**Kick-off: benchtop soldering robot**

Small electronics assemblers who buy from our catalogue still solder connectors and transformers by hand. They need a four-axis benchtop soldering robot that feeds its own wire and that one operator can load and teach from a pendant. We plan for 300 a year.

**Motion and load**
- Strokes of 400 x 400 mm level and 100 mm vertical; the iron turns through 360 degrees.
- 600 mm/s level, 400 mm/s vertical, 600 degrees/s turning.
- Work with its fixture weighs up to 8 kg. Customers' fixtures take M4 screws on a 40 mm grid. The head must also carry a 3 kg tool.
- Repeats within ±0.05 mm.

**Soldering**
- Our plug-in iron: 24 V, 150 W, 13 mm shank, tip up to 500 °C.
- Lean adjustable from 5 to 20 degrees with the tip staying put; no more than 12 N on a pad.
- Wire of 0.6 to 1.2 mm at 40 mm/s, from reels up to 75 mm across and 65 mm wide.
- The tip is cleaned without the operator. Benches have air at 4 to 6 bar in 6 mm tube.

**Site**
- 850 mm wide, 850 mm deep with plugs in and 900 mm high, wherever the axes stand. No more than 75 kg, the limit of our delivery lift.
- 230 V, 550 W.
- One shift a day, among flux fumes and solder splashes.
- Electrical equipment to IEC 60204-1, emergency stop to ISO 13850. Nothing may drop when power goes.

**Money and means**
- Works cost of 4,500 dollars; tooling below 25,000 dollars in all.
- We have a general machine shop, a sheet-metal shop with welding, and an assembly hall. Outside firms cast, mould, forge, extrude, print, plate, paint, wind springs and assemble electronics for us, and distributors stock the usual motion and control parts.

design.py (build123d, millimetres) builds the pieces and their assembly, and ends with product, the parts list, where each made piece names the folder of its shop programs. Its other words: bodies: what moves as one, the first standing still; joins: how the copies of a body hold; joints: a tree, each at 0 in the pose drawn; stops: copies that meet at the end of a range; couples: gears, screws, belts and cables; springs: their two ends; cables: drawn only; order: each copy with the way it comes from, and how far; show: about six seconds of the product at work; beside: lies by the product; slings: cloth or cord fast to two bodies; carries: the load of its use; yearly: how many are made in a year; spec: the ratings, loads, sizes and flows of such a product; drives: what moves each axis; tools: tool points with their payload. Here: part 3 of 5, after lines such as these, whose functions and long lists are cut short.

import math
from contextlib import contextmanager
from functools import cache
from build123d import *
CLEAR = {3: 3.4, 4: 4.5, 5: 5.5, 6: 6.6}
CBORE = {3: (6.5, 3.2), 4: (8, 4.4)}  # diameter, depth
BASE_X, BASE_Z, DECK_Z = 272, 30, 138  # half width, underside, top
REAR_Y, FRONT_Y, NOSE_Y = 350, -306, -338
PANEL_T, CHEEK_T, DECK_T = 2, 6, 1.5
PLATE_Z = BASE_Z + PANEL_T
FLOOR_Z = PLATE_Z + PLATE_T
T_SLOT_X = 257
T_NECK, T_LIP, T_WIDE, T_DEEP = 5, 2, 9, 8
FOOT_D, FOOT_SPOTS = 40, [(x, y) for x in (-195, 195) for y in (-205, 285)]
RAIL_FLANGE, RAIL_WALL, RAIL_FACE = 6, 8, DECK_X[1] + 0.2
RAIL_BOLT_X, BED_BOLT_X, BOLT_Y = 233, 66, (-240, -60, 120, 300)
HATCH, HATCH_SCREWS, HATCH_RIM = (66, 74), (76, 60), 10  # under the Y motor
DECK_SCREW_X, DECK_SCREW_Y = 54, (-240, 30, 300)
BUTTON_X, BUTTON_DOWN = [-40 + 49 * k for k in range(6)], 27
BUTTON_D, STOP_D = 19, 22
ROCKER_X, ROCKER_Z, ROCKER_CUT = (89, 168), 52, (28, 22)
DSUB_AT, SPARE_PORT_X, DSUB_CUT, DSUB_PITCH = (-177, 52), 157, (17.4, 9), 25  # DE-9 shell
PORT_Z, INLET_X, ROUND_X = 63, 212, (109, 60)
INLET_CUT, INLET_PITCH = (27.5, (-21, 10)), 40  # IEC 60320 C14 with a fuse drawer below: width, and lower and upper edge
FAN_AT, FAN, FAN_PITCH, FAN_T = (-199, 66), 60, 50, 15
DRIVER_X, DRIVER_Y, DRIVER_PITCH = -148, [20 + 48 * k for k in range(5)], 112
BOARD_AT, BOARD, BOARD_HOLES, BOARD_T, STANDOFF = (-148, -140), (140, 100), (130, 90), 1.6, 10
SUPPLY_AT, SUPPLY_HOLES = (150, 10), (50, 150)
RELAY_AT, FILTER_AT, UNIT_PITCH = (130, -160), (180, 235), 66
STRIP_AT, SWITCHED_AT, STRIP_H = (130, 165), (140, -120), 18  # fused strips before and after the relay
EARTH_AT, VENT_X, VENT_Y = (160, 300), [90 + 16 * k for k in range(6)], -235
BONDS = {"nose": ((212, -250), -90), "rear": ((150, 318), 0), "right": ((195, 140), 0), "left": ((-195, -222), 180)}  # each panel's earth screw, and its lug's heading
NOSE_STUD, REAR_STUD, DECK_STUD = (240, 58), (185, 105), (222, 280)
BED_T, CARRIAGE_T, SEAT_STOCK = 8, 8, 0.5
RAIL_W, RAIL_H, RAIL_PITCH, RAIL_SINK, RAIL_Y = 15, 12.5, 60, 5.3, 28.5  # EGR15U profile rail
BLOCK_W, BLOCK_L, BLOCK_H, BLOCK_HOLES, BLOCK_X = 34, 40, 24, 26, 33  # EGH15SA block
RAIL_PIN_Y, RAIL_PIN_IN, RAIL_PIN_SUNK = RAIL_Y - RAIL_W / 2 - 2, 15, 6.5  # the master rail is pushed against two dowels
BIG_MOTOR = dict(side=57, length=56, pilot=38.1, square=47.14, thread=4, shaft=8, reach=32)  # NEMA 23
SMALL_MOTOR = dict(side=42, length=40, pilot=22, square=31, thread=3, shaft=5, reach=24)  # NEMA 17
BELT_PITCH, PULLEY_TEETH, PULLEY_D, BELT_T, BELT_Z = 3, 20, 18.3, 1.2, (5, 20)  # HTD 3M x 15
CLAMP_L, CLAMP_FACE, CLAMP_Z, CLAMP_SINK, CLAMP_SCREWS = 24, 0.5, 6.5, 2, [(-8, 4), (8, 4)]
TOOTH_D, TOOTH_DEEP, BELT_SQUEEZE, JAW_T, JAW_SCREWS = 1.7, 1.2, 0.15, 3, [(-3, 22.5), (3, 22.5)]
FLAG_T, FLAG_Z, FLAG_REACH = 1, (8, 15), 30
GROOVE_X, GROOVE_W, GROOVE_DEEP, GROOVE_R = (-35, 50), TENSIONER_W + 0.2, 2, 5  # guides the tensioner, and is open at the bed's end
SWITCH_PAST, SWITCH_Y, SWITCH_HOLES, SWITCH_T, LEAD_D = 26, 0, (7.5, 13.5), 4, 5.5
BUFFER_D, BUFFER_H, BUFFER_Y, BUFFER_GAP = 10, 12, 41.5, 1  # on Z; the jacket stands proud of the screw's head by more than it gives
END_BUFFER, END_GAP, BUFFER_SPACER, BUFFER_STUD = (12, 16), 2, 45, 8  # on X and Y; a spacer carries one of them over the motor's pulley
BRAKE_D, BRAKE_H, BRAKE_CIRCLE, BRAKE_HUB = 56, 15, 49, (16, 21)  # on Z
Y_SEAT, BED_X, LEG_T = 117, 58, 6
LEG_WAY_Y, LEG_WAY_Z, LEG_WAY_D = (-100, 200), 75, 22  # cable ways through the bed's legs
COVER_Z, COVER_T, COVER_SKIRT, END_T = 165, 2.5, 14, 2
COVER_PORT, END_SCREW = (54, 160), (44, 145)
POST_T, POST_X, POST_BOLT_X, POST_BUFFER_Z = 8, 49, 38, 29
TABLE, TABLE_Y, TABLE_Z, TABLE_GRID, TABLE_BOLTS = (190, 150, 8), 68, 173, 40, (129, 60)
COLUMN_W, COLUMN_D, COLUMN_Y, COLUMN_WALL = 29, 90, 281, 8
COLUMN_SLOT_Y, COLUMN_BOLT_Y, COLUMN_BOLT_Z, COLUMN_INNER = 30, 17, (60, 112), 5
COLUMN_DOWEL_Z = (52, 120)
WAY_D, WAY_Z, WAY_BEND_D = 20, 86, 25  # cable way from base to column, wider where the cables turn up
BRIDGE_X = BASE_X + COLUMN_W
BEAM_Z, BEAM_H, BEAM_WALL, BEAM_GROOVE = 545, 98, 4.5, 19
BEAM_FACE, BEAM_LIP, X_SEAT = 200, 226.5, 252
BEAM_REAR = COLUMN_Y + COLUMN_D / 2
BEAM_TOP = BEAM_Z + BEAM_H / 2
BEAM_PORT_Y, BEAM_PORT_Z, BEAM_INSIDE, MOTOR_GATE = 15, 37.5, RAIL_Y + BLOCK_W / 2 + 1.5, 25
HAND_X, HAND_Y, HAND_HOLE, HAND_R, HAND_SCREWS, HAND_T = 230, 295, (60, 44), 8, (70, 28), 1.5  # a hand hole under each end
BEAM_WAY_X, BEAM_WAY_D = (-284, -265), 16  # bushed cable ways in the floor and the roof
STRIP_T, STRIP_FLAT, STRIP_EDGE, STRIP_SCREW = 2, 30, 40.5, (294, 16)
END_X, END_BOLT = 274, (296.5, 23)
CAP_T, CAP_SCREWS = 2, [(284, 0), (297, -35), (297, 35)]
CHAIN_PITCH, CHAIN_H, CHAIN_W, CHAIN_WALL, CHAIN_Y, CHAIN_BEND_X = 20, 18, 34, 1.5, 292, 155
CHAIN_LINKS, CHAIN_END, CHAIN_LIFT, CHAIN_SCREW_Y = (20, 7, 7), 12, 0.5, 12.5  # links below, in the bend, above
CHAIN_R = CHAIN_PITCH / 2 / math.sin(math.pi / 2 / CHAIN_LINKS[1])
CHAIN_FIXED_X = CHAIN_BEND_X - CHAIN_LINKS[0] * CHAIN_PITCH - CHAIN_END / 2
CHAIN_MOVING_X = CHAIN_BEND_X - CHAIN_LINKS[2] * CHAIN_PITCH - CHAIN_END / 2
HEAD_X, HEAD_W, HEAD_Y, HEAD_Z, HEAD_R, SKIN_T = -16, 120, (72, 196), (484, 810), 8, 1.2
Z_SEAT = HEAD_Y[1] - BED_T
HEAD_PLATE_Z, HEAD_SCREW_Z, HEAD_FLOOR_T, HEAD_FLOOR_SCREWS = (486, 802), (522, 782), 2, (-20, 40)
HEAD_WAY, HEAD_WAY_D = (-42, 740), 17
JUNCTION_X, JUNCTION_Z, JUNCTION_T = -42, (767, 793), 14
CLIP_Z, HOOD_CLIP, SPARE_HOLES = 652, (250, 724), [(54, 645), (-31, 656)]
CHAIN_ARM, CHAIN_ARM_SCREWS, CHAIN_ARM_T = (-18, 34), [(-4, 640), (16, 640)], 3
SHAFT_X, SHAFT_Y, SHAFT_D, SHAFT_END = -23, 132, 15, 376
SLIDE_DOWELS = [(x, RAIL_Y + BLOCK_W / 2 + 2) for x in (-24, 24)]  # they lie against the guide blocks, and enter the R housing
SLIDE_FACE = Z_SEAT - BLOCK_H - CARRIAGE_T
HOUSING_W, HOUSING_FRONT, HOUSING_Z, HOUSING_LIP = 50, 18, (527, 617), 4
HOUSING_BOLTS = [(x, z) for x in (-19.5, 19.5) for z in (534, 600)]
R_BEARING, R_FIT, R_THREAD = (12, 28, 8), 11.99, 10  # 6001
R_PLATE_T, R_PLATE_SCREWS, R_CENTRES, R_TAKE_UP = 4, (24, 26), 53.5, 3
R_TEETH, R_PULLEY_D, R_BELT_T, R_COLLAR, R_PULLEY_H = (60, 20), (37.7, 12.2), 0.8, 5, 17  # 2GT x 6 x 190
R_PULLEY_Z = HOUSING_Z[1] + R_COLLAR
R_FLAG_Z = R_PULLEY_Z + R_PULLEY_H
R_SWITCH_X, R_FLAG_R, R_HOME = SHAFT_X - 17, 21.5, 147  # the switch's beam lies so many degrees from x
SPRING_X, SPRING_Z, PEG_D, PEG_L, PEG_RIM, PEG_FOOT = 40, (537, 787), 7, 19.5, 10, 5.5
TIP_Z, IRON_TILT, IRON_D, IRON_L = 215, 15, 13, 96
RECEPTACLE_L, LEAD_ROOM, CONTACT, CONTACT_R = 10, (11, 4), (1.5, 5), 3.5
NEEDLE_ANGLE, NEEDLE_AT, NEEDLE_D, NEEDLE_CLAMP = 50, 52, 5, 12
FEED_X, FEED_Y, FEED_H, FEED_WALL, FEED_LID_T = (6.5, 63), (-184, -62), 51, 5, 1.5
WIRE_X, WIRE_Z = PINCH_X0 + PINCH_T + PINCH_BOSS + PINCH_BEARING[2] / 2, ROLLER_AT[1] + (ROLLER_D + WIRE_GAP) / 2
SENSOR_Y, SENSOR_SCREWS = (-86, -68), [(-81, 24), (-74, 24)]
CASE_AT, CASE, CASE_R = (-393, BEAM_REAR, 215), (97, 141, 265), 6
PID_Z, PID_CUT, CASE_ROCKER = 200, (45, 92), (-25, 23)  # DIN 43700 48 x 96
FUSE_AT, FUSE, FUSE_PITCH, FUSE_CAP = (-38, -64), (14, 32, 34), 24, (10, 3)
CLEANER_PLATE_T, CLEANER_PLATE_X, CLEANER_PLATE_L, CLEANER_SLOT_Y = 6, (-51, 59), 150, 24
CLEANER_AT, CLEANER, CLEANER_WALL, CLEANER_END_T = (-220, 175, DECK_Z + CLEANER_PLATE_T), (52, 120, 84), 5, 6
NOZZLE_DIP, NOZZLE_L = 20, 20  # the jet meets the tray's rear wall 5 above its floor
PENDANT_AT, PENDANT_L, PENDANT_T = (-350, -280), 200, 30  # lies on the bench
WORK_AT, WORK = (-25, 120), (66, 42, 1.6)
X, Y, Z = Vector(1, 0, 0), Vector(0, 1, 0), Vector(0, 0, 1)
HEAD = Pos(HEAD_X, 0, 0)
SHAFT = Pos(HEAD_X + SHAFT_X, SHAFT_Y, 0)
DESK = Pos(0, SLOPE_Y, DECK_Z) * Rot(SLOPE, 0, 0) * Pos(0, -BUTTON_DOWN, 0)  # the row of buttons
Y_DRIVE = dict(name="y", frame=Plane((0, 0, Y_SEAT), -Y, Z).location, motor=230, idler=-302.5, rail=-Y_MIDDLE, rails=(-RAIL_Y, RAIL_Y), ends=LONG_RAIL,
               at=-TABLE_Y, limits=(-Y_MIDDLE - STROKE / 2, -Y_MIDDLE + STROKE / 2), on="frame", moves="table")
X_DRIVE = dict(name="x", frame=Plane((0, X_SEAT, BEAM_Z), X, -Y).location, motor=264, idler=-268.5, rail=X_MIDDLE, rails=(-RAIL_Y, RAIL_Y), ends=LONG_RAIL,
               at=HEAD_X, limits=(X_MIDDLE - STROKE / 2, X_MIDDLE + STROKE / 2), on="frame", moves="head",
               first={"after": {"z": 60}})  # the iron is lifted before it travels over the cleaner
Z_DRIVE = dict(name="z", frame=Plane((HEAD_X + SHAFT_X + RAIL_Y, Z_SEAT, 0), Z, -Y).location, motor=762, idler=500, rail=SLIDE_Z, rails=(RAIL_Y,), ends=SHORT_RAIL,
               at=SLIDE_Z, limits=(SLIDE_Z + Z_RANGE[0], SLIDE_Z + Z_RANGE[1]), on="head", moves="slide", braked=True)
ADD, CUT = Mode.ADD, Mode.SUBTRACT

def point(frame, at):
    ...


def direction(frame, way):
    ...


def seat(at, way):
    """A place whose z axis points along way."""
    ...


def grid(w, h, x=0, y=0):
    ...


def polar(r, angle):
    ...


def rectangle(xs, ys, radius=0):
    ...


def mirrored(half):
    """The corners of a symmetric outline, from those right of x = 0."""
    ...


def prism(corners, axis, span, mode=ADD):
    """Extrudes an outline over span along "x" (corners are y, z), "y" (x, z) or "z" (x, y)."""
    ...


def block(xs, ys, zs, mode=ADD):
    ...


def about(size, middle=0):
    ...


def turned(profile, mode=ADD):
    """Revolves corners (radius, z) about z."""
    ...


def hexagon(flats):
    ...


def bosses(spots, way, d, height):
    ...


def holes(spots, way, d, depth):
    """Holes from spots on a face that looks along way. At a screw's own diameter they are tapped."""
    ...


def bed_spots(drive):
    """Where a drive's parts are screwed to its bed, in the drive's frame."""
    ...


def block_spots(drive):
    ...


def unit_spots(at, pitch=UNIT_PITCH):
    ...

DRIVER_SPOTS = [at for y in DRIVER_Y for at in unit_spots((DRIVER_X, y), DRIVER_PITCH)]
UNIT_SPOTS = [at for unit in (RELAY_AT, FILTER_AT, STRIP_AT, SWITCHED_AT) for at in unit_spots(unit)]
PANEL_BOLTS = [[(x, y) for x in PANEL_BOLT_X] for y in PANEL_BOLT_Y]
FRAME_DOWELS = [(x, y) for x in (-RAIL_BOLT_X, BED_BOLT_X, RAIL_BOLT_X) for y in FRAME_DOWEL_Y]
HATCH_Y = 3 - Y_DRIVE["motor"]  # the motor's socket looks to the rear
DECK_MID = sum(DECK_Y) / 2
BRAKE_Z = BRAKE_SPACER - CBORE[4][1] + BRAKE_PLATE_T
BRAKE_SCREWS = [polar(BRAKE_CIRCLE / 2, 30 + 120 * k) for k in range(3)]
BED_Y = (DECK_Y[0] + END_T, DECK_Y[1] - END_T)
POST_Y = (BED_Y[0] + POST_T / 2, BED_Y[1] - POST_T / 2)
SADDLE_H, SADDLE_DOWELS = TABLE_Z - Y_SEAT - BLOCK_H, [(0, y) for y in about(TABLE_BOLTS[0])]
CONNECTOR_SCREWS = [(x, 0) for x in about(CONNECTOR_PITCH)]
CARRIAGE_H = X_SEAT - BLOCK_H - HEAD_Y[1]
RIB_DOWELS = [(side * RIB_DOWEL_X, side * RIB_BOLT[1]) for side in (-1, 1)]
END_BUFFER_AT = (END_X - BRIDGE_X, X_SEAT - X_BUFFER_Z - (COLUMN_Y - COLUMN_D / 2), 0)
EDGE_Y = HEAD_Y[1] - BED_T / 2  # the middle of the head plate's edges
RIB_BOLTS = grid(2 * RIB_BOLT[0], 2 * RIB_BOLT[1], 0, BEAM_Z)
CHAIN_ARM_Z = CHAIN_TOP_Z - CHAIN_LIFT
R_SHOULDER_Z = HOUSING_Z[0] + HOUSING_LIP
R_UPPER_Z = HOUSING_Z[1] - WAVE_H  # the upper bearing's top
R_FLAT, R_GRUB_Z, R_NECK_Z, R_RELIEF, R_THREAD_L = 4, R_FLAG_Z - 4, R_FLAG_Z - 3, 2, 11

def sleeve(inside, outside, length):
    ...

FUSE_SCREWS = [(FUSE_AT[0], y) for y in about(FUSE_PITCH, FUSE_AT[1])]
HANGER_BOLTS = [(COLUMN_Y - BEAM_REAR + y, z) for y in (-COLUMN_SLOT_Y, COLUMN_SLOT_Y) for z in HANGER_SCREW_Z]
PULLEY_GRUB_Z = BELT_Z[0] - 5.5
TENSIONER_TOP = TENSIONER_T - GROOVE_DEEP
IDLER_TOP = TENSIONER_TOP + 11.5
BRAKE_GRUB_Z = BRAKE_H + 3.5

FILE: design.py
def make_cable_chain():
    """Links with 1.5 mm cheeks and cross bars, pinned at each pitch. y = 0 is its middle, and its ends have feet."""
    below, bend, above = CHAIN_LINKS
    low = BEAM_TOP + CHAIN_LIFT + CHAIN_H / 2
    pins = [(CHAIN_BEND_X - CHAIN_PITCH * k, low) for k in range(below, 0, -1)]
    pins += [(CHAIN_BEND_X + x, low + CHAIN_R + z) for x, z in (polar(CHAIN_R, 180 - 180 * k / bend) for k in range(bend + 1))]
    pins += [(CHAIN_BEND_X - CHAIN_PITCH * k, low + 2 * CHAIN_R) for k in range(1, above + 1)]
    line = [Vector(p) for p in ((pins[0][0] - CHAIN_END, low), *pins, (pins[-1][0] - CHAIN_END, pins[-1][1]))]
    ways = [(b - a).normalized() for a, b in zip(line, line[1:])]

    def band(half):
        sides = [[p + Z.cross(a + b) * side * half / (1 + a.dot(b)) for p, a, b in zip(line, ways[:1] + ways, ways + ways[-1:])] for side in (1, -1)]
        return [(p.X, p.Y) for p in sides[0] + sides[1][::-1]]

    inside = CHAIN_W - 2 * CHAIN_WALL
    with BuildPart() as chain:
        prism(band(CHAIN_H / 2), "y", about(CHAIN_W))
        prism(band(CHAIN_H / 2 - CHAIN_WALL), "y", about(inside), CUT)
        with Locations([Plane((p[0], 0, p[1]), (a.X + b.X, 0, a.Y + b.Y), Y).location for p, a, b in list(zip(pins, ways, ways[1:]))[1:-1]]):
            Box(8, CHAIN_H + 4, inside, mode=CUT)
        block((pins[0][0] - 1, pins[2][0]), about(inside), (low, low + CHAIN_H), CUT)  # two upper bars are left off, where the heater's cable comes in
        for side in (-1, 1):
            with Locations([seat((x, side * CHAIN_W / 2, z), Y) for x, z in pins]):
                add(sleeve(10, 12.5, 1.2).moved(Pos(0, 0, -0.6)), mode=CUT)
        for x, foot in ((CHAIN_FIXED_X, BEAM_TOP), (CHAIN_MOVING_X, CHAIN_ARM_Z)):
            block(about(CHAIN_END, x), about(CHAIN_W), (foot, foot + CHAIN_LIFT))
            block(about(CHAIN_END, x), about(inside), (foot + CHAIN_LIFT + CHAIN_WALL, foot + CHAIN_H + 2), CUT)
            holes([(x, y, foot) for y in about(2 * CHAIN_SCREW_Y)], -Z, CLEAR[3], CHAIN_LIFT + CHAIN_WALL)
    return chain.part


# ---------------------------------------------------------------- bought: electrics and air (panel parts: z = 0 on the panel, body below)
def round_part(profile):
    with BuildPart() as part:
        turned([(0, profile[0][1]), *profile, (0, profile[-1][1])])
    return part.part


def make_push_button():
    r = BUTTON_D / 2
    return round_part([(7, -30), (7, -14), (r, -14), (r, 0), (11, 0), (11, 1), (9.5, 2), (8, 2), (8, 1.2), (7.5, 1.2), (7.5, 2.4)])


def make_stop_button():
    r = STOP_D / 2
    return round_part([(10, -40), (10, -15), (r, -15), (r, 0), (14, 0), (14, 7), (9, 7), (9, 13), (15, 13), (15, 22, 3), (8, 24)])


def make_rocker(panel):
    w, h = ROCKER_CUT
    with BuildPart() as rocker:
        prism(rectangle(about(w + 3), about(h + 3.5), 1), "z", (0, 2))
        block(about(w - 0.4), about(h - 0.4), (-18, 0))
        block(about(20.2), about(16.2), (-3, 2), CUT)
        for side in (-1, 1):  # snap barbs
            prism([(side * (w / 2 - 0.2), -panel), (side * (w / 2 + 0.5), -panel), (side * (w / 2 - 0.2), -panel - 5)], "y", about(8))
        for x, y in grid(11, 11):
            block(about(0.8, x), about(6.3, y), (-27, -18))
    return rocker.part


def make_paddle():
    with BuildPart() as paddle:
        prism([(-10, -3), (10, -3), (10, 6.5), (0, 3.8), (-10, 3)], "y", about(16))
    return paddle.part


def make_pid_unit():
    w, h = PID_CUT
    with BuildPart() as unit:
        prism(rectangle(about(48), about(96), 2), "z", (0, 7))
        block(about(40), (-14, 42), (6.5, 7), CUT)
        for k in range(4):
            bosses([(-15 + 10 * k, -34, 7)], Z, 7, 0.8)
        block(about(w - 0.4), about(h - 0.4), (-66, 0))
        for side in (-1, 1):
            prism([(side * (h / 2 - 0.2), -SKIN_T), (side * (h / 2 + 0.5), -SKIN_T), (side * (h / 2 - 0.2), -SKIN_T - 6)], "x", about(12))
    return unit.part


def make_dsub_socket():  # z = 0 on the panel's inside
    with BuildPart() as socket:
        prism(rectangle(about(31), about(12.5), 1), "z", (-3, 0))
        prism(rectangle(about(16.5), about(8), 2), "z", (-12, 7))
        holes([(x, 0) for x in about(DSUB_PITCH)], Z, 3, 3)
    return socket.part


JACK_H, PLUG_EAR = 5, 14


def make_dsub_plug():  # z = 0 on the jack posts
    with BuildPart() as plug:
        prism([*mirrored([(16.5, 0), (16.5, PLUG_EAR), (8.5, PLUG_EAR), (8.5, 24, 4), (4.5, 30), (4.5, 30.5)])], "y", about(15))
        turned([(0, 30), (5, 30), (3.5, 44), (0, 44)])
        prism(rectangle(about(18), about(9.4), 2.5), "z", (-4, 0))
        prism(rectangle(about(16.7), about(8.2), 2), "z", (-4, 0.2), CUT)
        holes([(x, 0) for x in about(DSUB_PITCH)], -Z, 3.3, PLUG_EAR)
    return plug.part


def make_thumb_screw(length, d, high):
    return round_part([(1.5, -length), (1.5, 0), (d / 2, 0), (d / 2, high, 1)])


def make_mains_inlet():
    wide, (low, high) = INLET_CUT
    with BuildPart() as inlet:
        prism(mirrored([(15, low - 1.5, 3), (27, 0, 6), (15, high + 1.5, 3)]), "z", (0, 3))
        prism(rectangle(about(wide - 0.5), (low + 0.25, high - 0.25), 2), "z", (-22, 0))
        prism(rectangle(about(24), (low + 1, -11), 1), "z", (3, 3.6))  # the fuse's drawer
        block(about(24), about(16), (-14, 3), CUT)
        holes([(x, 0) for x in about(INLET_PITCH)], -Z, CLEAR[3], 3)
    return inlet.part


def make_mains_plug():
    with BuildPart() as plug:
        block(about(24.05), about(16.05), (-14, 4))  # tight in the inlet
        prism(rectangle(about(29), about(19), 4), "z", (4, 26))
        turned([(0, 26), (8.5, 26), (5, 52), (0, 52)])
    return plug.part


# Each round connector has its own number of ways, so no plug fits another's socket. The heater's seven: two a pole, thermocouple, the tip's earth.
WAYS = {"valve": 2, "mains": 3, "spare": 4, "heater": 7}

def make_round_socket(d, ways):
    ring = min(ways, 6)
    with BuildPart() as socket:
        turned([(0, -14), (d / 2 - 2, -14), (d / 2 - 2, -7), (d / 2, -7), (d / 2, 0), (d / 2 + 1.5, 0), (d / 2 + 1.5, 2), (d / 2, 2), (d / 2, 8), (d / 2 - 2, 8), (d / 2 - 2, 1), (0, 1)])
        bosses([(*polar(3.5, 360 * k / ring), 1) for k in range(ring)] + [(0, 0, 1)] * (ways - ring), Z, 1.5, 6)
    return socket.part


def make_iron_socket():
    with BuildPart() as socket:
        add(make_round_socket(16, WAYS["heater"]))
        block(about(20), about(20), (-15, -7), CUT)
    return socket.part


def make_round_plug(d):
    r = d / 2
    with BuildPart() as plug:
        turned([(r, 2.5), (r + 1.5, 2.5), (r + 1.5, 11), (r - 0.5, 11), (r - 0.5, 22), (r - 2.5, 32), (r - 2.5, 40), (4.5, 40), (3.5, 52), (0, 52), (0, 8), (r, 8)])
        block(about(d - 2), about(5), (33, 39))  # cord clamp
    return plug.part


def make_fan():  # z = 0 on the panel's inside
    with BuildPart() as fan:
        prism(rectangle(about(FAN), about(FAN), 4), "z", (-FAN_T, 0))
        holes([(0, 0)], Z, FAN - 3, FAN_T)
        bosses([(0, 0)], -Z, 26, FAN_T - 1)
        with Locations((0, 0, -7)), PolarLocations(20, 7):
            Box(16, 13, 1, rotation=(40, 0, 0))
        with Locations((0, 0, -1)):
            Box(FAN - 2, 2.5, 2)
            Box(2.5, FAN - 2, 2)
        holes(grid(FAN_PITCH, FAN_PITCH), Z, 4.3, FAN_T)
    return fan.part


GUARD_T = 1.6


def make_fan_guard():
    with BuildPart() as guard:
        for r in (9, 15, 21, 27):
            turned(rectangle(about(GUARD_T, r), (GUARD_T - 0.4, 2 * GUARD_T - 0.4)))
        with Locations((0, 0, GUARD_T / 2)), PolarLocations(20.5, 4, 45):
            Box(25, GUARD_T, GUARD_T)
        bosses(grid(FAN_PITCH, FAN_PITCH), Z, 8, GUARD_T)
        holes(grid(FAN_PITCH, FAN_PITCH), -Z, CLEAR[4], GUARD_T)
    return guard.part


def flanged_unit(size, pitch, terminals):
    """A case with a screw ear at each end and a row of terminals on top."""
    with BuildPart() as unit:
        block(about(size[0]), about(size[1]), (0, size[2]))
        block(about(pitch + 9), about(min(size[1], 24)), (0, 3))
        block(about(terminals * 5.5), about(10), (size[2], size[2] + 8))
        holes([(5.5 * (k - (terminals - 1) / 2), 0, size[2] + 8) for k in range(terminals)], Z, 3.5, 3)
        holes(unit_spots((0, 0), pitch), -Z, CLEAR[4], 3)
    return unit.part


def make_supply():
    with BuildPart() as supply:
        block(about(115), about(215), (0, 30))
        block(about(100), (92, 108), (18, 30), CUT)
        for k in range(9):
            bosses([(10 * (k - 4), 100, 18)], Z, 7, 3)
        for k in range(8):
            block(about(80), about(4, -80 + 12 * k), (29, 30), CUT)
        holes(grid(*SUPPLY_HOLES), -Z, 4, 6)
    return supply.part


def cased_unit(xs, ys, zs, spots, way):
    """A closed unit, held by M3 screws."""
    with BuildPart() as unit:
        block(xs, ys, zs)
        holes(spots, way, 3, 7)
    return unit.part


def make_fuse_block():
    with BuildPart() as unit:
        add(cased_unit(about(FUSE[0], FUSE_AT[0]), about(FUSE[1], FUSE_AT[1]), (PANEL_T, PANEL_T + FUSE[2]), at_height(FUSE_SCREWS, PANEL_T), -Z))
        bosses([(*FUSE_AT, PANEL_T)], -Z, FUSE_CAP[0], PANEL_T + FUSE_CAP[1])
        block(about(1.2, FUSE_AT[0]), about(7, FUSE_AT[1]), (-FUSE_CAP[1], -1.5), CUT)
    return unit.part


LUG_T, WASHER_T, PLAIN_WASHER_T, STUD_FOOT, STUD_L = 0.8, 0.5, 0.8, 0.8, 8


def make_weld_stud():
    return round_part([(2.75, 0), (2.75, STUD_FOOT), (2, STUD_FOOT), (2, STUD_L)])


def make_earth_lug():
    with BuildPart() as lug:
        bosses([(0, 0)], Z, 9, LUG_T)
        block((0, 16), about(4), (0, LUG_T))
        block((9, 16), about(4), (0, 4))
        holes([(0, 0)], -Z, 4.3, LUG_T)
    return lug.part


def make_junction_block():
    with BuildPart() as unit:
        block(about(20, JUNCTION_X), (HEAD_Y[1], HEAD_Y[1] + JUNCTION_T), (JUNCTION_Z[0] - 6, JUNCTION_Z[1] + 6))
        holes([(JUNCTION_X, HEAD_Y[1], z) for z in JUNCTION_Z], -Y, CLEAR[3], JUNCTION_T)
    return unit.part


HEATER_D, CLIP_REACH = 6.5, 10


def make_cable_clip():  # the cable runs along y
    with BuildPart() as clip:
        block((-4, CLIP_REACH), about(8), (0, 1.6))
        bosses([(CLIP_REACH, -4, HEATER_D / 2 + 0.8)], Y, HEATER_D + 1.6, 8)
        holes([(CLIP_REACH, 4, HEATER_D / 2 + 0.8)], Y, HEATER_D, 8)
        holes([(0, 0)], -Z, CLEAR[3], 1.6)
    return clip.part


def make_cable_bush(hole, wall, long=8):
    r = hole / 2
    with BuildPart() as bush:
        turned([(r - wall, -long), (r + 0.15, -long), (r + 0.15, 0), (r + wall, 0), (r + wall, 1), (r - wall, 1)])
    return bush.part


def make_wall_plug():  # lies on z = 0; its cord leaves along -x
    with BuildPart() as plug:
        prism([(0, -5), (22, -6), (34, -17, 4), (46, -17, 1), (46, 17, 1), (34, 17, 4), (22, 6), (0, 5)], "z", (0, 22))
        bosses([(46, -9.5, 7), (46, 9.5, 7), (46, 0, 17)], X, 4.8, 19)
    return plug.part


def make_air_fitting():
    with BuildPart() as fitting:
        turned([(2, -12), (5, -12), (5, -7), (6, -7), (6, 0), (6.5, 0), (6.5, FITTING_H), (2, FITTING_H)])
        prism(hexagon(15), "z", (0, 6))
        holes([(0, 0, FITTING_H)], Z, 4, 23)
        holes([(0, 0, FITTING_H)], Z, 8, 4)
    return fitting.part


FITTING_H, NOZZLE_H = 11, 14


def make_air_collar(z):
    with BuildPart() as collar:
        turned([(3, z - 4), (4, z - 4), (4, z), (5.75, z), (5.75, z + 3), (3, z + 3)])
    return collar.part


def make_air_nozzle():
    with BuildPart() as nozzle:
        turned([(0.6, -NOZZLE_L), (1.2, -NOZZLE_L), (2, 4 - NOZZLE_L), (2, -13), (2.5, -13), (2.5, 0), (5, 0), (5, NOZZLE_H), (4, NOZZLE_H), (4, 10), (3, 10), (3, 4), (0.6, 4)])
    return nozzle.part


IRON_FIT = IRON_D - 0.04
CONTACTS = [polar(CONTACT_R, 72 * k) for k in range(5)]  # heater, thermocouple and earth


def make_iron():
    r = IRON_FIT / 2
    with BuildPart() as iron:
        add(round_part([(0.5, 0), (2.8, 12), (2.8, 15), (5, 15), (7.5, 19), (7.5, 28), (r, 29), (r, IRON_L - 0.5), (r - 0.5, IRON_L)]))
        bosses(at_height(CONTACTS, IRON_L), Z, *CONTACT)
    return iron.part


def make_iron_receptacle():
    with BuildPart() as receptacle:
        bosses([(0, 0)], Z, IRON_FIT, RECEPTACLE_L)
        holes(CONTACTS, -Z, CONTACT[0], CONTACT[1] + 0.5)
    return receptacle.part


def make_needle():
    r = NEEDLE_D / 2
    with BuildPart() as needle:
        turned([(0.7, 8), (0.9, 8), (0.9, 28), (r, 34), (r, NEEDLE_AT + 6), (4, NEEDLE_AT + 6), (4, NEEDLE_AT + 18), (0.7, NEEDLE_AT + 18)])
    return needle.part


def make_wire_sensor():
    with BuildPart() as sensor:
        block((FEED_X[1], FEED_X[1] + 15), SENSOR_Y, (19, 38))
        bosses([(WIRE_X, SENSOR_Y[1], WIRE_Z)], Y, 9, 8)
        holes([(WIRE_X, SENSOR_Y[1] + 8, WIRE_Z)], Y, 2, 30)
        holes([(FEED_X[1], *at) for at in SENSOR_SCREWS], -X, CLEAR[3], 15)
    return sensor.part


def make_jam_detector():
    with BuildPart() as detector:
        turned([(1, -6), (2.5, -6), (2.5, 0), (5, 0), (5, 22), (3.5, 24), (3.5, 34), (1, 34)])
    return detector.part


def pendant_outline():
    return mirrored([(22, 0, 40), (38, 4, 8), (38, 92, 40), (53, 122, 25), (53, PENDANT_L - 6, 10), (25, PENDANT_L, 80)])


KEY_FIELD, SCREEN = (about(60), (20, 129)), (about(65), (135, 185))
KEY_PITCH = (14.5, 11.4)


def make_pendant_case():
    with BuildPart() as case:
        prism(pendant_outline(), "z", (0, PENDANT_T))
        fillet(case.edges().group_by(Axis.Z)[-1], 5)
        prism(rectangle(*KEY_FIELD, 4), "z", (PENDANT_T - 1, PENDANT_T), CUT)
        block(*SCREEN, (PENDANT_T - 3, PENDANT_T), CUT)
        block(about(19), (0, 4.5), about(10, PENDANT_T / 2), CUT)
        holes([(x, 0, PENDANT_T / 2) for x in about(DSUB_PITCH)], -Y, 3, 6)
    return case.part


def make_pendant_keys():
    with BuildPart() as keys:
        block(about(52), (26, 122), (PENDANT_T - 1.5, PENDANT_T - 1.1))
        for i in range(4):
            for j in range(7):
                prism(rectangle(about(12.5, KEY_PITCH[0] * (i - 1.5)), about(9.8, 29 + KEY_PITCH[1] * j + 2 * (j > 3) + 2 * j / 3), 1.5), "z", (PENDANT_T - 1.5, PENDANT_T + 0.5))
        for x, wide in ((-21.75, 12.5), (0, 18), (21.75, 12.5)):
            prism(rectangle(about(wide, x), about(10, 119), 1.5), "z", (PENDANT_T - 1.5, PENDANT_T + 0.5))
    return keys.part


def make_pendant():
    with BuildPart() as case:
        add(make_pendant_case())
        add(make_pendant_keys(), mode=CUT)
    return case.part


def make_pendant_screen():
    with BuildPart() as screen:
        block(*SCREEN, (PENDANT_T - 3, PENDANT_T - 1.5))
    return screen.part


def make_work():
    with BuildPart() as board:
        block(about(WORK[0]), about(WORK[1]), (0, WORK[2]))
        for x, y, size in ((12, -6, (18, 9, 4)), (-6, 6, (10, 10, 3)), (-24, -10, (8, 12, 6)), (26, 10, (7, 14, 9)), (0, -14, (22, 5, 5)), (-26, 12, (6, 6, 4))):
            block(about(size[0], x), about(size[1], y), (0, WORK[2] + size[2]))
    return board.part


# ---------------------------------------------------------------- where each copy sits, and the order of assembly
PLACES, BODIES, JOINS, JOINTS, COUPLES, MOTORS, ORDER = {}, {"frame": []}, [], [], [], {}, [[]]
HERE = Location()
CAP, BUTTON, SUNK, BLACK_SUNK, GRUB = "Cap screw", "Button screw", "Countersunk screw", "Black screw", "Set screw"
NORMS = {CAP: "ISO4762", BUTTON: "ISO7380", SUNK: "ISO10642", BLACK_SUNK: "ISO10642", GRUB: "ISO4026"}


def copy(piece, at, body="frame"):
    PLACES.setdefault(piece, []).append(at)
    name = f"{piece}-{len(PLACES[piece])}"
    BODIES.setdefault(body, []).append(name)
    return name


def step(names, way, travel=120, **how):
    ORDER[-1].append({"put": names, **({"from": list(way), "travel": travel} if way else {}), **how})
    return names


def put(piece, places, way=None, body="frame", travel=120, **how):
    """Copies of a piece, which come to their places from way."""
    return step([copy(piece, at, body) for at in (places if isinstance(places, list) else [places])], way, travel, **how)


def put_unit(pieces, at, way=None, travel=120):
    """The parts of one bought unit, each with its body."""
    return step([copy(piece, at, body) for piece, body in pieces], way, travel)


def fit(piece, frame, spots, way, body="frame", travel=45, **how):
    """Screws, nuts or fittings, which stand on spots of frame and come from way."""
    return put(piece, [frame * seat(at, way) for at in spots], direction(frame, way), body, travel, **how)


@contextmanager
def aside(name, way, travel=150, **how):
    """A group that is built on the bench, and then put in."""
    ORDER.append([])
    yield
    steps = ORDER.pop()
    ORDER[-1].append({"group": name, "steps": steps})
    step(["@" + name], way, travel, **how)


def joint(name, kind, on, moves, frame, at=(0, 0, 0), axis=Z, **more):
    JOINTS.append({"name": name, "type": kind, "on": on, "moves": moves, "at": list(point(frame, at)), "axis": list(direction(frame, axis)), **more})


def at_height(spots, z):
    return [(x, y, z) for x, y in spots]


def dowels(size, frame, spots, way, sunk, wall, body="frame"):
    """Pressed so deep into a wall, at spots on its face that looks along way."""
    JOINS.extend([name, wall, "press"] for name in fit(f"Dowel {size}", frame, [Vector(at) - way * sunk for at in spots], way, body))


def end_buffer(frame, at, way, spacer=0):
    """Takes up to 3.0 J within 8 mm, with about 870 N: a head with its tool at 600 mm/s, and the motor's push."""
    if spacer:
        fit("Buffer spacer", frame, [at], way, travel=12)
    fit("End buffer", frame, [Vector(at) + way * spacer], way, travel=12)


def drive_motor(drive, way, **how):
    frame, name, braked = drive["frame"] * Pos(drive["motor"], 0), drive["name"], drive.get("braked")
    motor = "Z motor" if braked else "Axis motor"
    with aside(f"{name} motor", way, **how):
        MOTORS[name] = put_unit([(motor, drive["on"]), (f"{motor} rotor", f"{name} rotor")], frame * Pos(0, 0, -BED_T))
        drive["pulley"], = put("Pulley", frame, direction(frame, Z), f"{name} rotor")
        fit(f"{GRUB} M4x5", frame, [(BIG_MOTOR["shaft"] / 2 + 4.5, 0, PULLEY_GRUB_Z)], X, f"{name} rotor")
    fit("Brake spacer" if braked else f"{CAP} M4x10", drive["frame"], at_height(bed_spots(drive)["motor"], -CBORE[4][1]), Z, drive["on"])
    joint(f"{name} motor", "hinge", drive["on"], f"{name} rotor", frame)


def drive_guides(drive, bed, rail, belt_name):
    """Rails, idler, switch, and the belt with its clamp."""
    frame, name, on, moves, spots = drive["frame"], drive["name"], drive["on"], drive["moves"], bed_spots(drive)
    up, idler, carriage = direction(frame, Z), frame * Pos(drive["idler"], 0), frame * Pos(drive["at"], 0)
    dowels("4x10", frame, spots["pins"], Z, RAIL_PIN_SUNK, bed, on)
    blocks = []
    for y in drive["rails"]:
        blocks += step([copy(rail, frame * Pos(drive["rail"], y), on), *[copy("Guide block", carriage * Pos(x, y), moves) for x in (-BLOCK_X, BLOCK_X)]], up)[1:]
    shift = drive["rail"] - drive["at"]  # the blocks are pushed off the rails' holes
    pushed = {"aside": dict.fromkeys(blocks, list(direction(frame, X) * shift))} if shift else {}
    fit(f"{CAP} M4x14", frame, at_height(spots["rails"], RAIL_H - RAIL_SINK), Z, on, **pushed)
    put("Tensioner", idler * Pos(0, 0, -GROOVE_DEEP), up, on)
    fit("Washer M4", frame, at_height(spots["tensioner"], TENSIONER_TOP), Z, on)
    fit(f"{BUTTON} M4x12", frame, at_height(spots["tensioner"], TENSIONER_TOP + PLAIN_WASHER_T), Z, on)
    wheel, _ = step([copy("Idler", idler, f"{name} idler"), copy("Idler sleeve", idler * Pos(0, 0, TENSIONER_TOP), on)], up)
    fit(f"{CAP} M5x16", idler, [(0, 0, IDLER_TOP)], Z, on)
    JOINS.append([*fit("Lead sleeve", frame, at_height(spots["lead"], -BED_T), Z, on, 12), bed, "press"])
    put("Home switch", frame * Pos(drive["limits"][1] + SWITCH_PAST, SWITCH_Y), up, on)
    fit(f"{CAP} M3x10", frame, at_height(spots["switch"], SWITCH_T), Z, on)
    band, = put(belt_name, idler, body=on, in_place="wound")  # a closed belt, hooked over the slack idler and then tensioned
    with aside(f"{name} clamp", up):  # goes over the belt with its jaw slack, which a key then draws tight
        clamp, = put("Belt clamp", carriage, body=moves)
        put("Belt jaw", carriage, direction(frame, Y), moves)
        put("Home flag", carriage, direction(frame, -Y), moves)
        fit(f"{CAP} M3x16", carriage, [(x, CLAMP_FACE - FLAG_T, z) for x, z in JAW_SCREWS], -Y, moves)
    joint(name, "slide", on, moves, carriage, (0, drive["rails"][-1], RAIL_H), X, range=[v - drive["at"] for v in drive["limits"]], **drive.get("first", {}))
    joint(f"{name} idler", "hinge", on, f"{name} idler", idler)
    # The clamp is no wheel: it rides on one strand of the belt, 60 mm a turn of the pulley
    COUPLES.append({"follows": f"{name} motor", "drive": name, "ratio": -360 / (BELT_PITCH * PULLEY_TEETH), "between": [drive["pulley"], clamp], "belt": band})
    COUPLES.append({"follows": f"{name} idler", "drive": f"{name} motor", "between": [wheel, drive["pulley"]], "belt": band})


def carriage_frame(drive):
    return drive["frame"] * Pos(drive["at"], 0, BLOCK_H)


def carriage_screws(drive):
    fit(f"{CAP} M4x8", carriage_frame(drive), at_height(block_spots(drive), CARRIAGE_T - CBORE[4][1]), Z, drive["moves"], 60)
    fit(f"{CAP} M3x10", carriage_frame(drive), at_height(CLAMP_SCREWS, CARRIAGE_T - CBORE[3][1]), Z, drive["moves"], 60)


def panel(at, way):
    """A place on an upright panel that looks along way; its y points up."""
    return Plane(at, Z.cross(way), way).location


def round_socket(piece, frame, d, t):
    fit(piece, frame, [(0, 0)], Z)
    fit(f"Socket nut {d}", frame, [(0, 0, -t)], -Z, travel=25)


def snap_in_rocker(piece, frame, wall):
    case, _ = put_unit([(piece, "frame"), (f"{piece} paddle", "frame")], frame, -Y)
    JOINS.append([case, wall, "snap"])


def earth_lug(frame):
    put("Earth lug", frame, direction(frame, Z), travel=40)
    fit("Toothed washer", frame, [(0, 0, LUG_T)], Z)


def earth_stud(frame, wall):
    """Shot onto the inside of a panel before it is coated, and masked."""
    JOINS.append([*put("Weld stud", frame, direction(frame, Z), travel=30), wall, "weld"])
    earth_lug(frame * Pos(0, 0, STUD_FOOT))
    fit("Earth nut", frame, [(0, 0, STUD_FOOT + LUG_T + WASHER_T)], Z)


def clinch_nuts(m, frame, spots, way, wall, body="frame"):
    JOINS.extend([name, wall, "press"] for name in fit(f"Clinch nut M{m}", frame, spots, way, body, 15))


def plug_in_dsub(piece, frame):
    name, = put(piece, frame, direction(frame, Z))
    return [name, *fit("Plug screw", frame, [(x, 0, PLUG_EAR) for x in about(DSUB_PITCH)], Z)]


PENDANT_PORT = panel((DSUB_AT[0], FRONT_Y, DSUB_AT[1]), -Y)
INLET = panel((INLET_X, REAR_Y, PORT_Z), Y)
REAR_SOCKETS = [panel((x, REAR_Y, PORT_Z), Y) for x in ROUND_X]
DECKS = {"right": Pos(0, DECK_MID, DECK_Z), "left": Pos(0, DECK_MID, DECK_Z) * Rot(0, 0, 180)}
PLATE_LUGS = {name: Pos(*at, FLOOR_Z) * Rot(0, 0, turn) for name, (at, turn) in {"mains": (EARTH_AT, 0), **BONDS}.items()}
PANEL_STUDS = {"nose": panel((NOSE_STUD[0], FRONT_Y + PANEL_T, NOSE_STUD[1]), Y), "rear": Plane((REAR_STUD[0], REAR_Y - PANEL_T, REAR_STUD[1]), -Z, -Y).location,
               **{name: deck * Plane((*DECK_STUD, -DECK_T), -Y, -Z).location for name, deck in DECKS.items()}}


def assemble_base():
    plate, = put("Frame plate", Pos(0, 0, PLATE_Z))
    dowels("6x12", HERE, at_height(FRAME_DOWELS, FLOOR_Z), Z, 6, plate)
    put("Motor hatch", Pos(0, HATCH_Y, BASE_Z), -Z)
    fit(f"{BUTTON} M4x8", HERE, at_height(grid(*HATCH_SCREWS, 0, HATCH_Y), BASE_Z), -Z)
    fit("Foot", HERE, at_height(FOOT_SPOTS, PLATE_Z), -Z)
    put("Power supply", Pos(*SUPPLY_AT, FLOOR_Z), Z)
    fit(f"{CAP} M4x12", HERE, at_height(grid(*SUPPLY_HOLES, *SUPPLY_AT), PLATE_Z), -Z)
    put("Stepper driver", [Pos(DRIVER_X, y, FLOOR_Z) for y in DRIVER_Y], Z)
    for piece, at in (("Stop relay", RELAY_AT), ("Mains filter", FILTER_AT), ("Terminal strip", STRIP_AT), ("Terminal strip", SWITCHED_AT)):
        put(piece, Pos(*at, FLOOR_Z), Z)
    fit(f"{CAP} M4x10", HERE, at_height(DRIVER_SPOTS + UNIT_SPOTS, FLOOR_Z + 3), Z, travel=100)
    for lug in PLATE_LUGS.values():
        earth_lug(lug)
        fit(f"{CAP} M4x8", lug, [(0, 0, LUG_T + WASHER_T)], Z)
    fit("Standoff", HERE, at_height(grid(*BOARD_HOLES, *BOARD_AT), FLOOR_Z), Z)
    put("Motion board", Pos(*BOARD_AT, FLOOR_Z + STANDOFF), Z)
    fit(f"{BUTTON} M3x6", HERE, at_height(grid(*BOARD_HOLES, *BOARD_AT), FLOOR_Z + STANDOFF + BOARD_T), Z)

    with aside("y bed", Z):
        bed, = put("Y bed", Pos(0, 0, FLOOR_Z))
        for side in (-1, 1):
            JOINS.extend([name, bed, "press"] for name in fit("Leg bush", HERE, [(side * BED_X, y, LEG_WAY_Z) for y in LEG_WAY_Y], X * side, travel=12))
        drive_motor(Y_DRIVE, -Z)
        drive_guides(Y_DRIVE, bed, "Long rail", "Long belt")
        for y, way, spacer in zip(POST_Y, (Y, -Y), (BUFFER_SPACER, 0)):
            with aside("front post" if spacer else "rear post", Z):
                put("Cover post", Pos(0, y, Y_SEAT))
                end_buffer(Pos(0, y, Y_SEAT + POST_BUFFER_Z), way * POST_T / 2, way, spacer)
        fit(f"{CAP} M4x16", HERE, [(side * POST_BOLT_X, y, Y_SEAT - BED_T) for side in (-1, 1) for y in POST_Y], -Z, travel=100)
    fit(f"{CAP} M6x14", HERE, [(side * BED_BOLT_X, y, FLOOR_Z + RAIL_FLANGE) for side in (-1, 1) for y in BOLT_Y], Z, travel=120)
    for side, piece in ((-1, "Left rail"), (1, "Right rail")):
        rail, = put(piece, Pos(side * BASE_X, 0, BASE_Z), Z)
        dowels("6x12", HERE, [(side * BASE_X, COLUMN_Y, z) for z in COLUMN_DOWEL_Z], X * side, 7, rail)
    JOINS.append([*fit("Rail bush", HERE, [(-RAIL_FACE, COLUMN_Y, WAY_Z)], X, travel=30), "Left rail-1", "press"])
    fit(f"{CAP} M6x14", HERE, [(side * RAIL_BOLT_X, y, FLOOR_Z + RAIL_FLANGE) for side in (-1, 1) for y in BOLT_Y], Z, travel=120)
    put("T-nut", [Pos(-T_SLOT_X, CLEANER_AT[1] + y, DECK_Z - T_LIP) for y in (-CLEANER_SLOT_Y, CLEANER_SLOT_Y)], Y, travel=220)

    with aside("nose", -Y):
        nose, = put("Nose", HERE)
        for side in (-1, 1):
            JOINS.append([*put("Cheek", Pos(side * (BASE_X - CHEEK_T / 2), 0, 0), X * side), nose, "weld"])  # TIG, from inside
        earth_stud(PANEL_STUDS["nose"], nose)
        fit("Push button", DESK, [(x, 0) for x in BUTTON_X[:4]], Z)
        fit("Start button", DESK, [(BUTTON_X[5], 0)], Z)
        fit("Button nut", DESK, [(x, 0, -PANEL_T) for x in BUTTON_X[:4] + BUTTON_X[5:]], -Z, travel=35)
        fit("Stop legend", DESK, [(BUTTON_X[4], 0)], Z)
        fit("Stop button", DESK, [(BUTTON_X[4], 0, 1)], Z, travel=60)
        fit("Stop nut", DESK, [(BUTTON_X[4], 0, -PANEL_T)], -Z, travel=42)
        for piece, x in zip(("Feeder rocker", "Power rocker"), ROCKER_X):
            snap_in_rocker(piece, panel((x, FRONT_Y, ROCKER_Z), -Y), nose)
        put("Pendant socket", PENDANT_PORT * Pos(0, 0, -PANEL_T), Y)
        fit("Jack post", PENDANT_PORT, [(x, 0) for x in about(DSUB_PITCH)], Z)
    fit(f"{BUTTON} M4x8", HERE, at_height(PANEL_BOLTS[0], BASE_Z), -Z)

    with aside("rear panel", Y):
        rear, = put("Rear panel", HERE)
        earth_stud(PANEL_STUDS["rear"], rear)
        clinch_nuts(3, INLET, [(x, 0, -PANEL_T) for x in about(INLET_PITCH)], -Z, rear)
        put("Mains inlet", INLET, Y)
        fit(f"{BUTTON} M3x8", INLET, [(x, 0, 3) for x in about(INLET_PITCH)], Z)
        round_socket("Socket 16", REAR_SOCKETS[0], 16, PANEL_T)
        round_socket("Spare socket", REAR_SOCKETS[1], 16, PANEL_T)
        fan = panel((FAN_AT[0], REAR_Y, FAN_AT[1]), Y)
        put("Fan", fan * Pos(0, 0, -PANEL_T), -Y)
        put("Fan guard", fan, Y)
        fit(f"{BUTTON} M4x25", fan, at_height(grid(FAN_PITCH, FAN_PITCH), GUARD_T), Z)
        fit("Fan nut", fan, at_height(grid(FAN_PITCH, FAN_PITCH), -PANEL_T - FAN_T), -Z)
    fit(f"{BUTTON} M4x8", HERE, at_height(PANEL_BOLTS[1], BASE_Z), -Z)

    for name, deck in DECKS.items():
        with aside(f"{name} deck", Z):
            earth_stud(PANEL_STUDS[name], *put("Deck", deck))
    fit(f"{BUTTON} M3x8", HERE, [(side * DECK_SCREW_X, y, DECK_Z) for side in (-1, 1) for y in DECK_SCREW_Y], Z)
    with aside("saddle", Z):
        dowels("4x10", carriage_frame(Y_DRIVE), at_height(SADDLE_DOWELS, SADDLE_H), Z, 5, *put("Saddle", carriage_frame(Y_DRIVE), body="table"), "table")
    carriage_screws(Y_DRIVE)
    put("Y cover", Pos(0, 0, COVER_Z), Z)
    for y, way, turn in ((BED_Y[0], -Y, 180), (BED_Y[1], Y, 0)):
        frame = Pos(0, y, DECK_Z) * Rot(0, 0, turn)
        put("End plate", frame, way)
        fit(f"{BUTTON} M3x8", frame, [(x, END_T, COVER_PORT[1] - DECK_Z) for x in about(2 * COVER_PORT[0])], Y)
        fit(f"{BUTTON} M4x8", frame, [(x, END_T, END_SCREW[1] - DECK_Z) for x in about(2 * END_SCREW[0])], Y)
    table = Pos(0, TABLE_Y, TABLE_Z)
    put("Table", table, Z, "table")
    fit(f"{CAP} M4x12", table, at_height(grid(*TABLE_BOLTS), TABLE[2] - CBORE[4][1]), Z, "table")


HAND_COVERS = [Pos(x, HAND_Y, BEAM_Z - BEAM_H / 2) for x in (-HAND_X, HAND_X)]


def assemble_bridge():
    columns = {side: Pos(side * BASE_X, COLUMN_Y, BASE_Z) * Rot(0, 0, 90 - 90 * side) for side in (-1, 1)}
    for side, piece in ((-1, "Left column"), (1, "Right column")):
        put(piece, columns[side], X * side)
        fit(f"{CAP} M6x12", columns[side], [(COLUMN_INNER, y, z - BASE_Z) for y in (-COLUMN_BOLT_Y, COLUMN_BOLT_Y) for z in COLUMN_BOLT_Z], X)
    for y, z in HANGER_BOLTS:
        put("T-nut", Plane((-BASE_X - T_LIP, BEAM_REAR + y, CASE_AT[2] + z), Y, X).location, Z, travel=300)
    with aside("beam", Z):
        beam, = put("Beam", Pos(0, X_SEAT, BEAM_Z))
        for x, side in zip(BEAM_WAY_X, (-1, 1)):  # pushed in from inside, through the beam's open end
            way = seat((x, COLUMN_Y, BEAM_Z + side * (BEAM_H / 2 - BEAM_WALL)), Z * -side)
            JOINS.append([*put("Beam bush", way, path=[[0, 0, -8 * side], [-50, 0, 0]]), beam, "press"])
        drive_motor(X_DRIVE, None, path=[[0, 2, 0], [100, 0, 0]])
        drive_guides(X_DRIVE, beam, "Long rail", "Long belt")
        with aside("x carriage", -Y):
            dowels("4x10", carriage_frame(X_DRIVE), at_height(RIB_DOWELS, CARRIAGE_H), Z, 5, *put("X carriage", carriage_frame(X_DRIVE), body="head"), "head")
        carriage_screws(X_DRIVE)
    for side in (-1, 1):
        fit(f"{SUNK} M6x20", columns[side], [(COLUMN_W, *at) for at in grid(2 * BEAM_PORT_Y, 2 * BEAM_PORT_Z, 0, BEAM_Z - BASE_Z)], X)
        end = Pos(side * BRIDGE_X, COLUMN_Y - COLUMN_D / 2, BEAM_Z) * Rot(0, 90 - 90 * side, 0)
        with aside("right beam end" if side > 0 else "left beam end", -Y):
            put("Beam end", end)
            end_buffer(end, END_BUFFER_AT, -X, BUFFER_SPACER * (side > 0))
        fit(f"{CAP} M3x30", end, [(END_BOLT[0] - BRIDGE_X, -23, z) for z in about(2 * END_BOLT[1])], -Y)
        cap = columns[side] * Pos(0, 0, BEAM_TOP - BASE_Z)
        put("Top cap", cap, Z)
        fit(f"{BUTTON} M3x8", cap, [(x - BASE_X, y, CAP_T) for x, y in CAP_SCREWS], Z)
    with aside("bridge connector", -Z, 60):
        put("Hand cover", HAND_COVERS[0])
        put("Bridge connector", HAND_COVERS[0], Z)
        fit(f"{BUTTON} M3x8", HAND_COVERS[0], at_height(CONNECTOR_SCREWS, -HAND_T), -Z)
    put("Hand cover", HAND_COVERS[1], -Z)
    for cover in HAND_COVERS:
        fit(f"{BUTTON} M3x6", cover, at_height(grid(*HAND_SCREWS), -HAND_T), -Z)
    put("Beam cover", Pos(0, BEAM_FACE, BEAM_Z), -Y)
    fit(f"{BUTTON} M4x10", HERE, [(x, BEAM_FACE, z) for x, z in grid(2 * STRIP_SCREW[0], 2 * STRIP_SCREW[1], 0, BEAM_Z)], -Y)


def spring_peg(y, z, way, body):
    fit("Spring peg", HEAD, [(SPRING_X, y, z)], way, body)
    fit(f"{CAP} M4x25", HEAD, [(SPRING_X, y + way.Y * PEG_L, z)], way, body)

def assemble_r_unit():
    top, motor = HOUSING_Z[1], SHAFT * Pos(R_CENTRES, 0)
    rings = [("R bearing outer ring", "slide"), ("R bearing inner ring", "shaft")]
    housing, = put("R housing", SHAFT * Pos(0, 0, HOUSING_Z[0]), body="slide")
    lower, _ = put_unit(rings, SHAFT * Pos(0, 0, R_SHOULDER_Z), Z)
    put("Inner spacer", SHAFT * Pos(0, 0, R_SHOULDER_Z + R_BEARING[2]), Z, "shaft")
    upper, _ = put_unit(rings, SHAFT * Pos(0, 0, R_UPPER_Z - R_BEARING[2]), Z)
    JOINS.extend([ring, housing, "glue"] for ring in (lower, upper))  # retaining compound, which cures with the nut tight and the wave spring pressing
    put("Tool shaft", SHAFT * Pos(0, 0, SHAFT_END), -Z, "shaft")
    put("Wave spring", SHAFT * Pos(0, 0, R_UPPER_Z), Z, "slide")
    put("R motor plate", SHAFT * Pos(0, 0, top), Z, "slide")
    fit(f"{SUNK} M3x10", SHAFT, at_height(grid(*R_PLATE_SCREWS), top + R_PLATE_T), Z, "slide")
    MOTORS["r"] = put_unit([("Small motor", "slide"), ("Small motor rotor", "r rotor")], motor * Pos(0, 0, top) * Rot(0, 0, 90), -Z)
    fit(f"{CAP} M3x8", motor, at_height(grid(SMALL_MOTOR["square"], SMALL_MOTOR["square"]), top + R_PLATE_T), Z, "slide")
    put("Pulley collar", SHAFT * Pos(0, 0, R_UPPER_Z), Z, "shaft")
    large, = put("Shaft pulley", SHAFT * Pos(0, 0, R_PULLEY_Z), Z, "shaft")
    fit(f"{GRUB} M4x8", SHAFT, [(R_FLAT + 8, 0, R_GRUB_Z)], X, "shaft", 20)
    put("R flag", SHAFT * Pos(0, 0, R_FLAG_Z), Z, "shaft")
    put("Lock nut", SHAFT * Pos(0, 0, R_FLAG_Z + FLAG_T), Z, "shaft")
    small, = put("R motor pulley", motor * Pos(0, 0, R_PULLEY_Z) * Rot(0, 0, 90), Z, "r rotor")
    fit(f"{GRUB} M3x5", motor, [(0, SMALL_MOTOR["shaft"] / 2 + 4.5, R_GRUB_Z)], Y, "r rotor")
    band, = put("R belt", SHAFT * Pos(0, 0, R_PULLEY_Z), body="slide", in_place="wound")  # hooked on with the motor slid in
    joint("r", "hinge", "slide", "shaft", SHAFT, (0, 0, top), range=[-180, 180])
    joint("r motor", "hinge", "slide", "r rotor", motor, (0, 0, top))
    COUPLES.append({"follows": "r motor", "drive": "r", "ratio": R_TEETH[0] / R_TEETH[1], "between": [small, large], "belt": band})


CLIPS = [HEAD * panel((-HEAD_W / 2, EDGE_Y, CLIP_Z), -X), HEAD * Plane((-HEAD_W / 2, *HOOD_CLIP), -Z, -X).location]
BRAKE = Z_DRIVE["frame"] * Pos(Z_DRIVE["motor"], 0, BRAKE_Z)


def assemble_brake():
    """Its springs hold 1.3 N m, which is 136 N at the belt; slide and a 3 kg tool weigh 51 N."""
    put("Brake plate", BRAKE, -Y, "head")
    fit(f"{CAP} M4x10", BRAKE, grid(BIG_MOTOR["square"], BIG_MOTOR["square"]), Z, "head")
    put_unit([("Z brake", "head"), ("Z brake hub", "z rotor")], BRAKE, -Y)
    fit(f"{CAP} M3x20", BRAKE, at_height(BRAKE_SCREWS, BRAKE_H), Z, "head")
    fit(f"{GRUB} M4x5", BRAKE, [(BIG_MOTOR["shaft"] / 2 + 4.5, 0, BRAKE_GRUB_Z)], X, "z rotor")


def assemble_head():
    plate, = put("Head plate", HEAD, -Y, "head")
    fit(f"{CAP} M4x12", HEAD, [(x, Z_SEAT + CBORE[4][1], z) for x, z in RIB_BOLTS], -Y, "head")
    drive_motor(Z_DRIVE, Y)
    drive_guides(Z_DRIVE, plate, "Short rail", "Short belt")
    fit("Buffer", Z_DRIVE["frame"], bed_spots(Z_DRIVE)["buffers"], Z, "head")
    fit(f"{CAP} M4x20", Z_DRIVE["frame"], at_height(bed_spots(Z_DRIVE)["buffers"], BUFFER_H), Z, "head")
    spring_peg(Z_SEAT, SPRING_Z[1], -Y, "head")
    assemble_brake()
    JOINS.append([*fit("Head bush", HEAD, [(HEAD_WAY[0], HEAD_Y[1], HEAD_WAY[1])], Y, "head", 12), plate, "press"])
    put("Junction block", HEAD, Y, "head")
    fit(f"{CAP} M3x20", HEAD, [(JUNCTION_X, HEAD_Y[1] + JUNCTION_T, z) for z in JUNCTION_Z], Y, "head")
    with aside("z slide", -Y):
        slide, = put("Z slide", carriage_frame(Z_DRIVE), body="slide")
        dowels("4x20", carriage_frame(Z_DRIVE), at_height(SLIDE_DOWELS, CARRIAGE_T), Z, CARRIAGE_T + 6, slide, "slide")
        spring_peg(Z_SEAT - BLOCK_H, SPRING_Z[0], Y, "slide")
    carriage_screws(Z_DRIVE)
    switch = HEAD * Plane((R_SWITCH_X, SLIDE_FACE, R_FLAG_Z + FLAG_T / 2), -X, -Y).location
    put("Home switch", switch, -Y, "slide")
    fit(f"{CAP} M3x10", switch, [(x, 0, SWITCH_T) for x in SWITCH_HOLES], Z, "slide")
    with aside("r unit", -Y):
        assemble_r_unit()
    fit(f"{CAP} M4x50", SHAFT, [(x, -HOUSING_FRONT, z) for x, z in HOUSING_BOLTS], -Y, "slide", 70)
    put("Z spring", HEAD * Pos(SPRING_X, Z_SEAT - BLOCK_H / 2, SPRING_Z[0] + PEG_D / 2), X, "head")
    floor = HEAD * Pos(0, 0, HEAD_PLATE_Z[0] - HEAD_FLOOR_T)
    put("Head floor", floor, None, "head", path=[[0, 0, -125], [0, -250, 0]])
    fit(f"{BUTTON} M3x8", floor, [(x, EDGE_Y) for x in HEAD_FLOOR_SCREWS], -Z, "head")
    arm, = put("Chain arm", HEAD, Y, "head")
    fit(f"{BUTTON} M4x8", HEAD, [(x, HEAD_Y[1] + CHAIN_ARM_T, z) for x, z in CHAIN_ARM_SCREWS], Y, "head")
    put("Cable chain", Pos(0, CHAIN_Y, 0), None, path=[[0, 0, 1], [0, 80, 0]])
    for x, foot, body in ((CHAIN_FIXED_X, BEAM_TOP, "frame"), (CHAIN_MOVING_X, CHAIN_ARM_Z, "head")):
        fit(f"{BUTTON} M3x6", HERE, [(x, y, foot + CHAIN_LIFT + CHAIN_WALL) for y in about(2 * CHAIN_SCREW_Y, CHAIN_Y)], Z, body)
    with aside("head cover", Z, 350):
        cover, = put("Head cover", HEAD, body="head")
        clinch_nuts(3, CLIPS[1], [(0, 0, -SKIN_T)], -Z, cover, "head")
        side, = put("Head side", HEAD, X, "head")
        lid, = put("Head lid", HEAD, Y, "head", 220)
        JOINS.extend([[side, cover, "weld"], [lid, cover, "weld"], [lid, side, "weld"]])  # TIG, dressed flush
    for side in (-1, 1):
        fit(f"{BUTTON} M3x6", HEAD, [(side * HEAD_W / 2, EDGE_Y, z) for z in HEAD_SCREW_Z], X * side, "head")
    for clip in CLIPS:
        put("Cable clip", clip, -X, "head")
        fit(f"{BUTTON} M3x8", clip, [(0, 0, 1.6)], Z, "head")
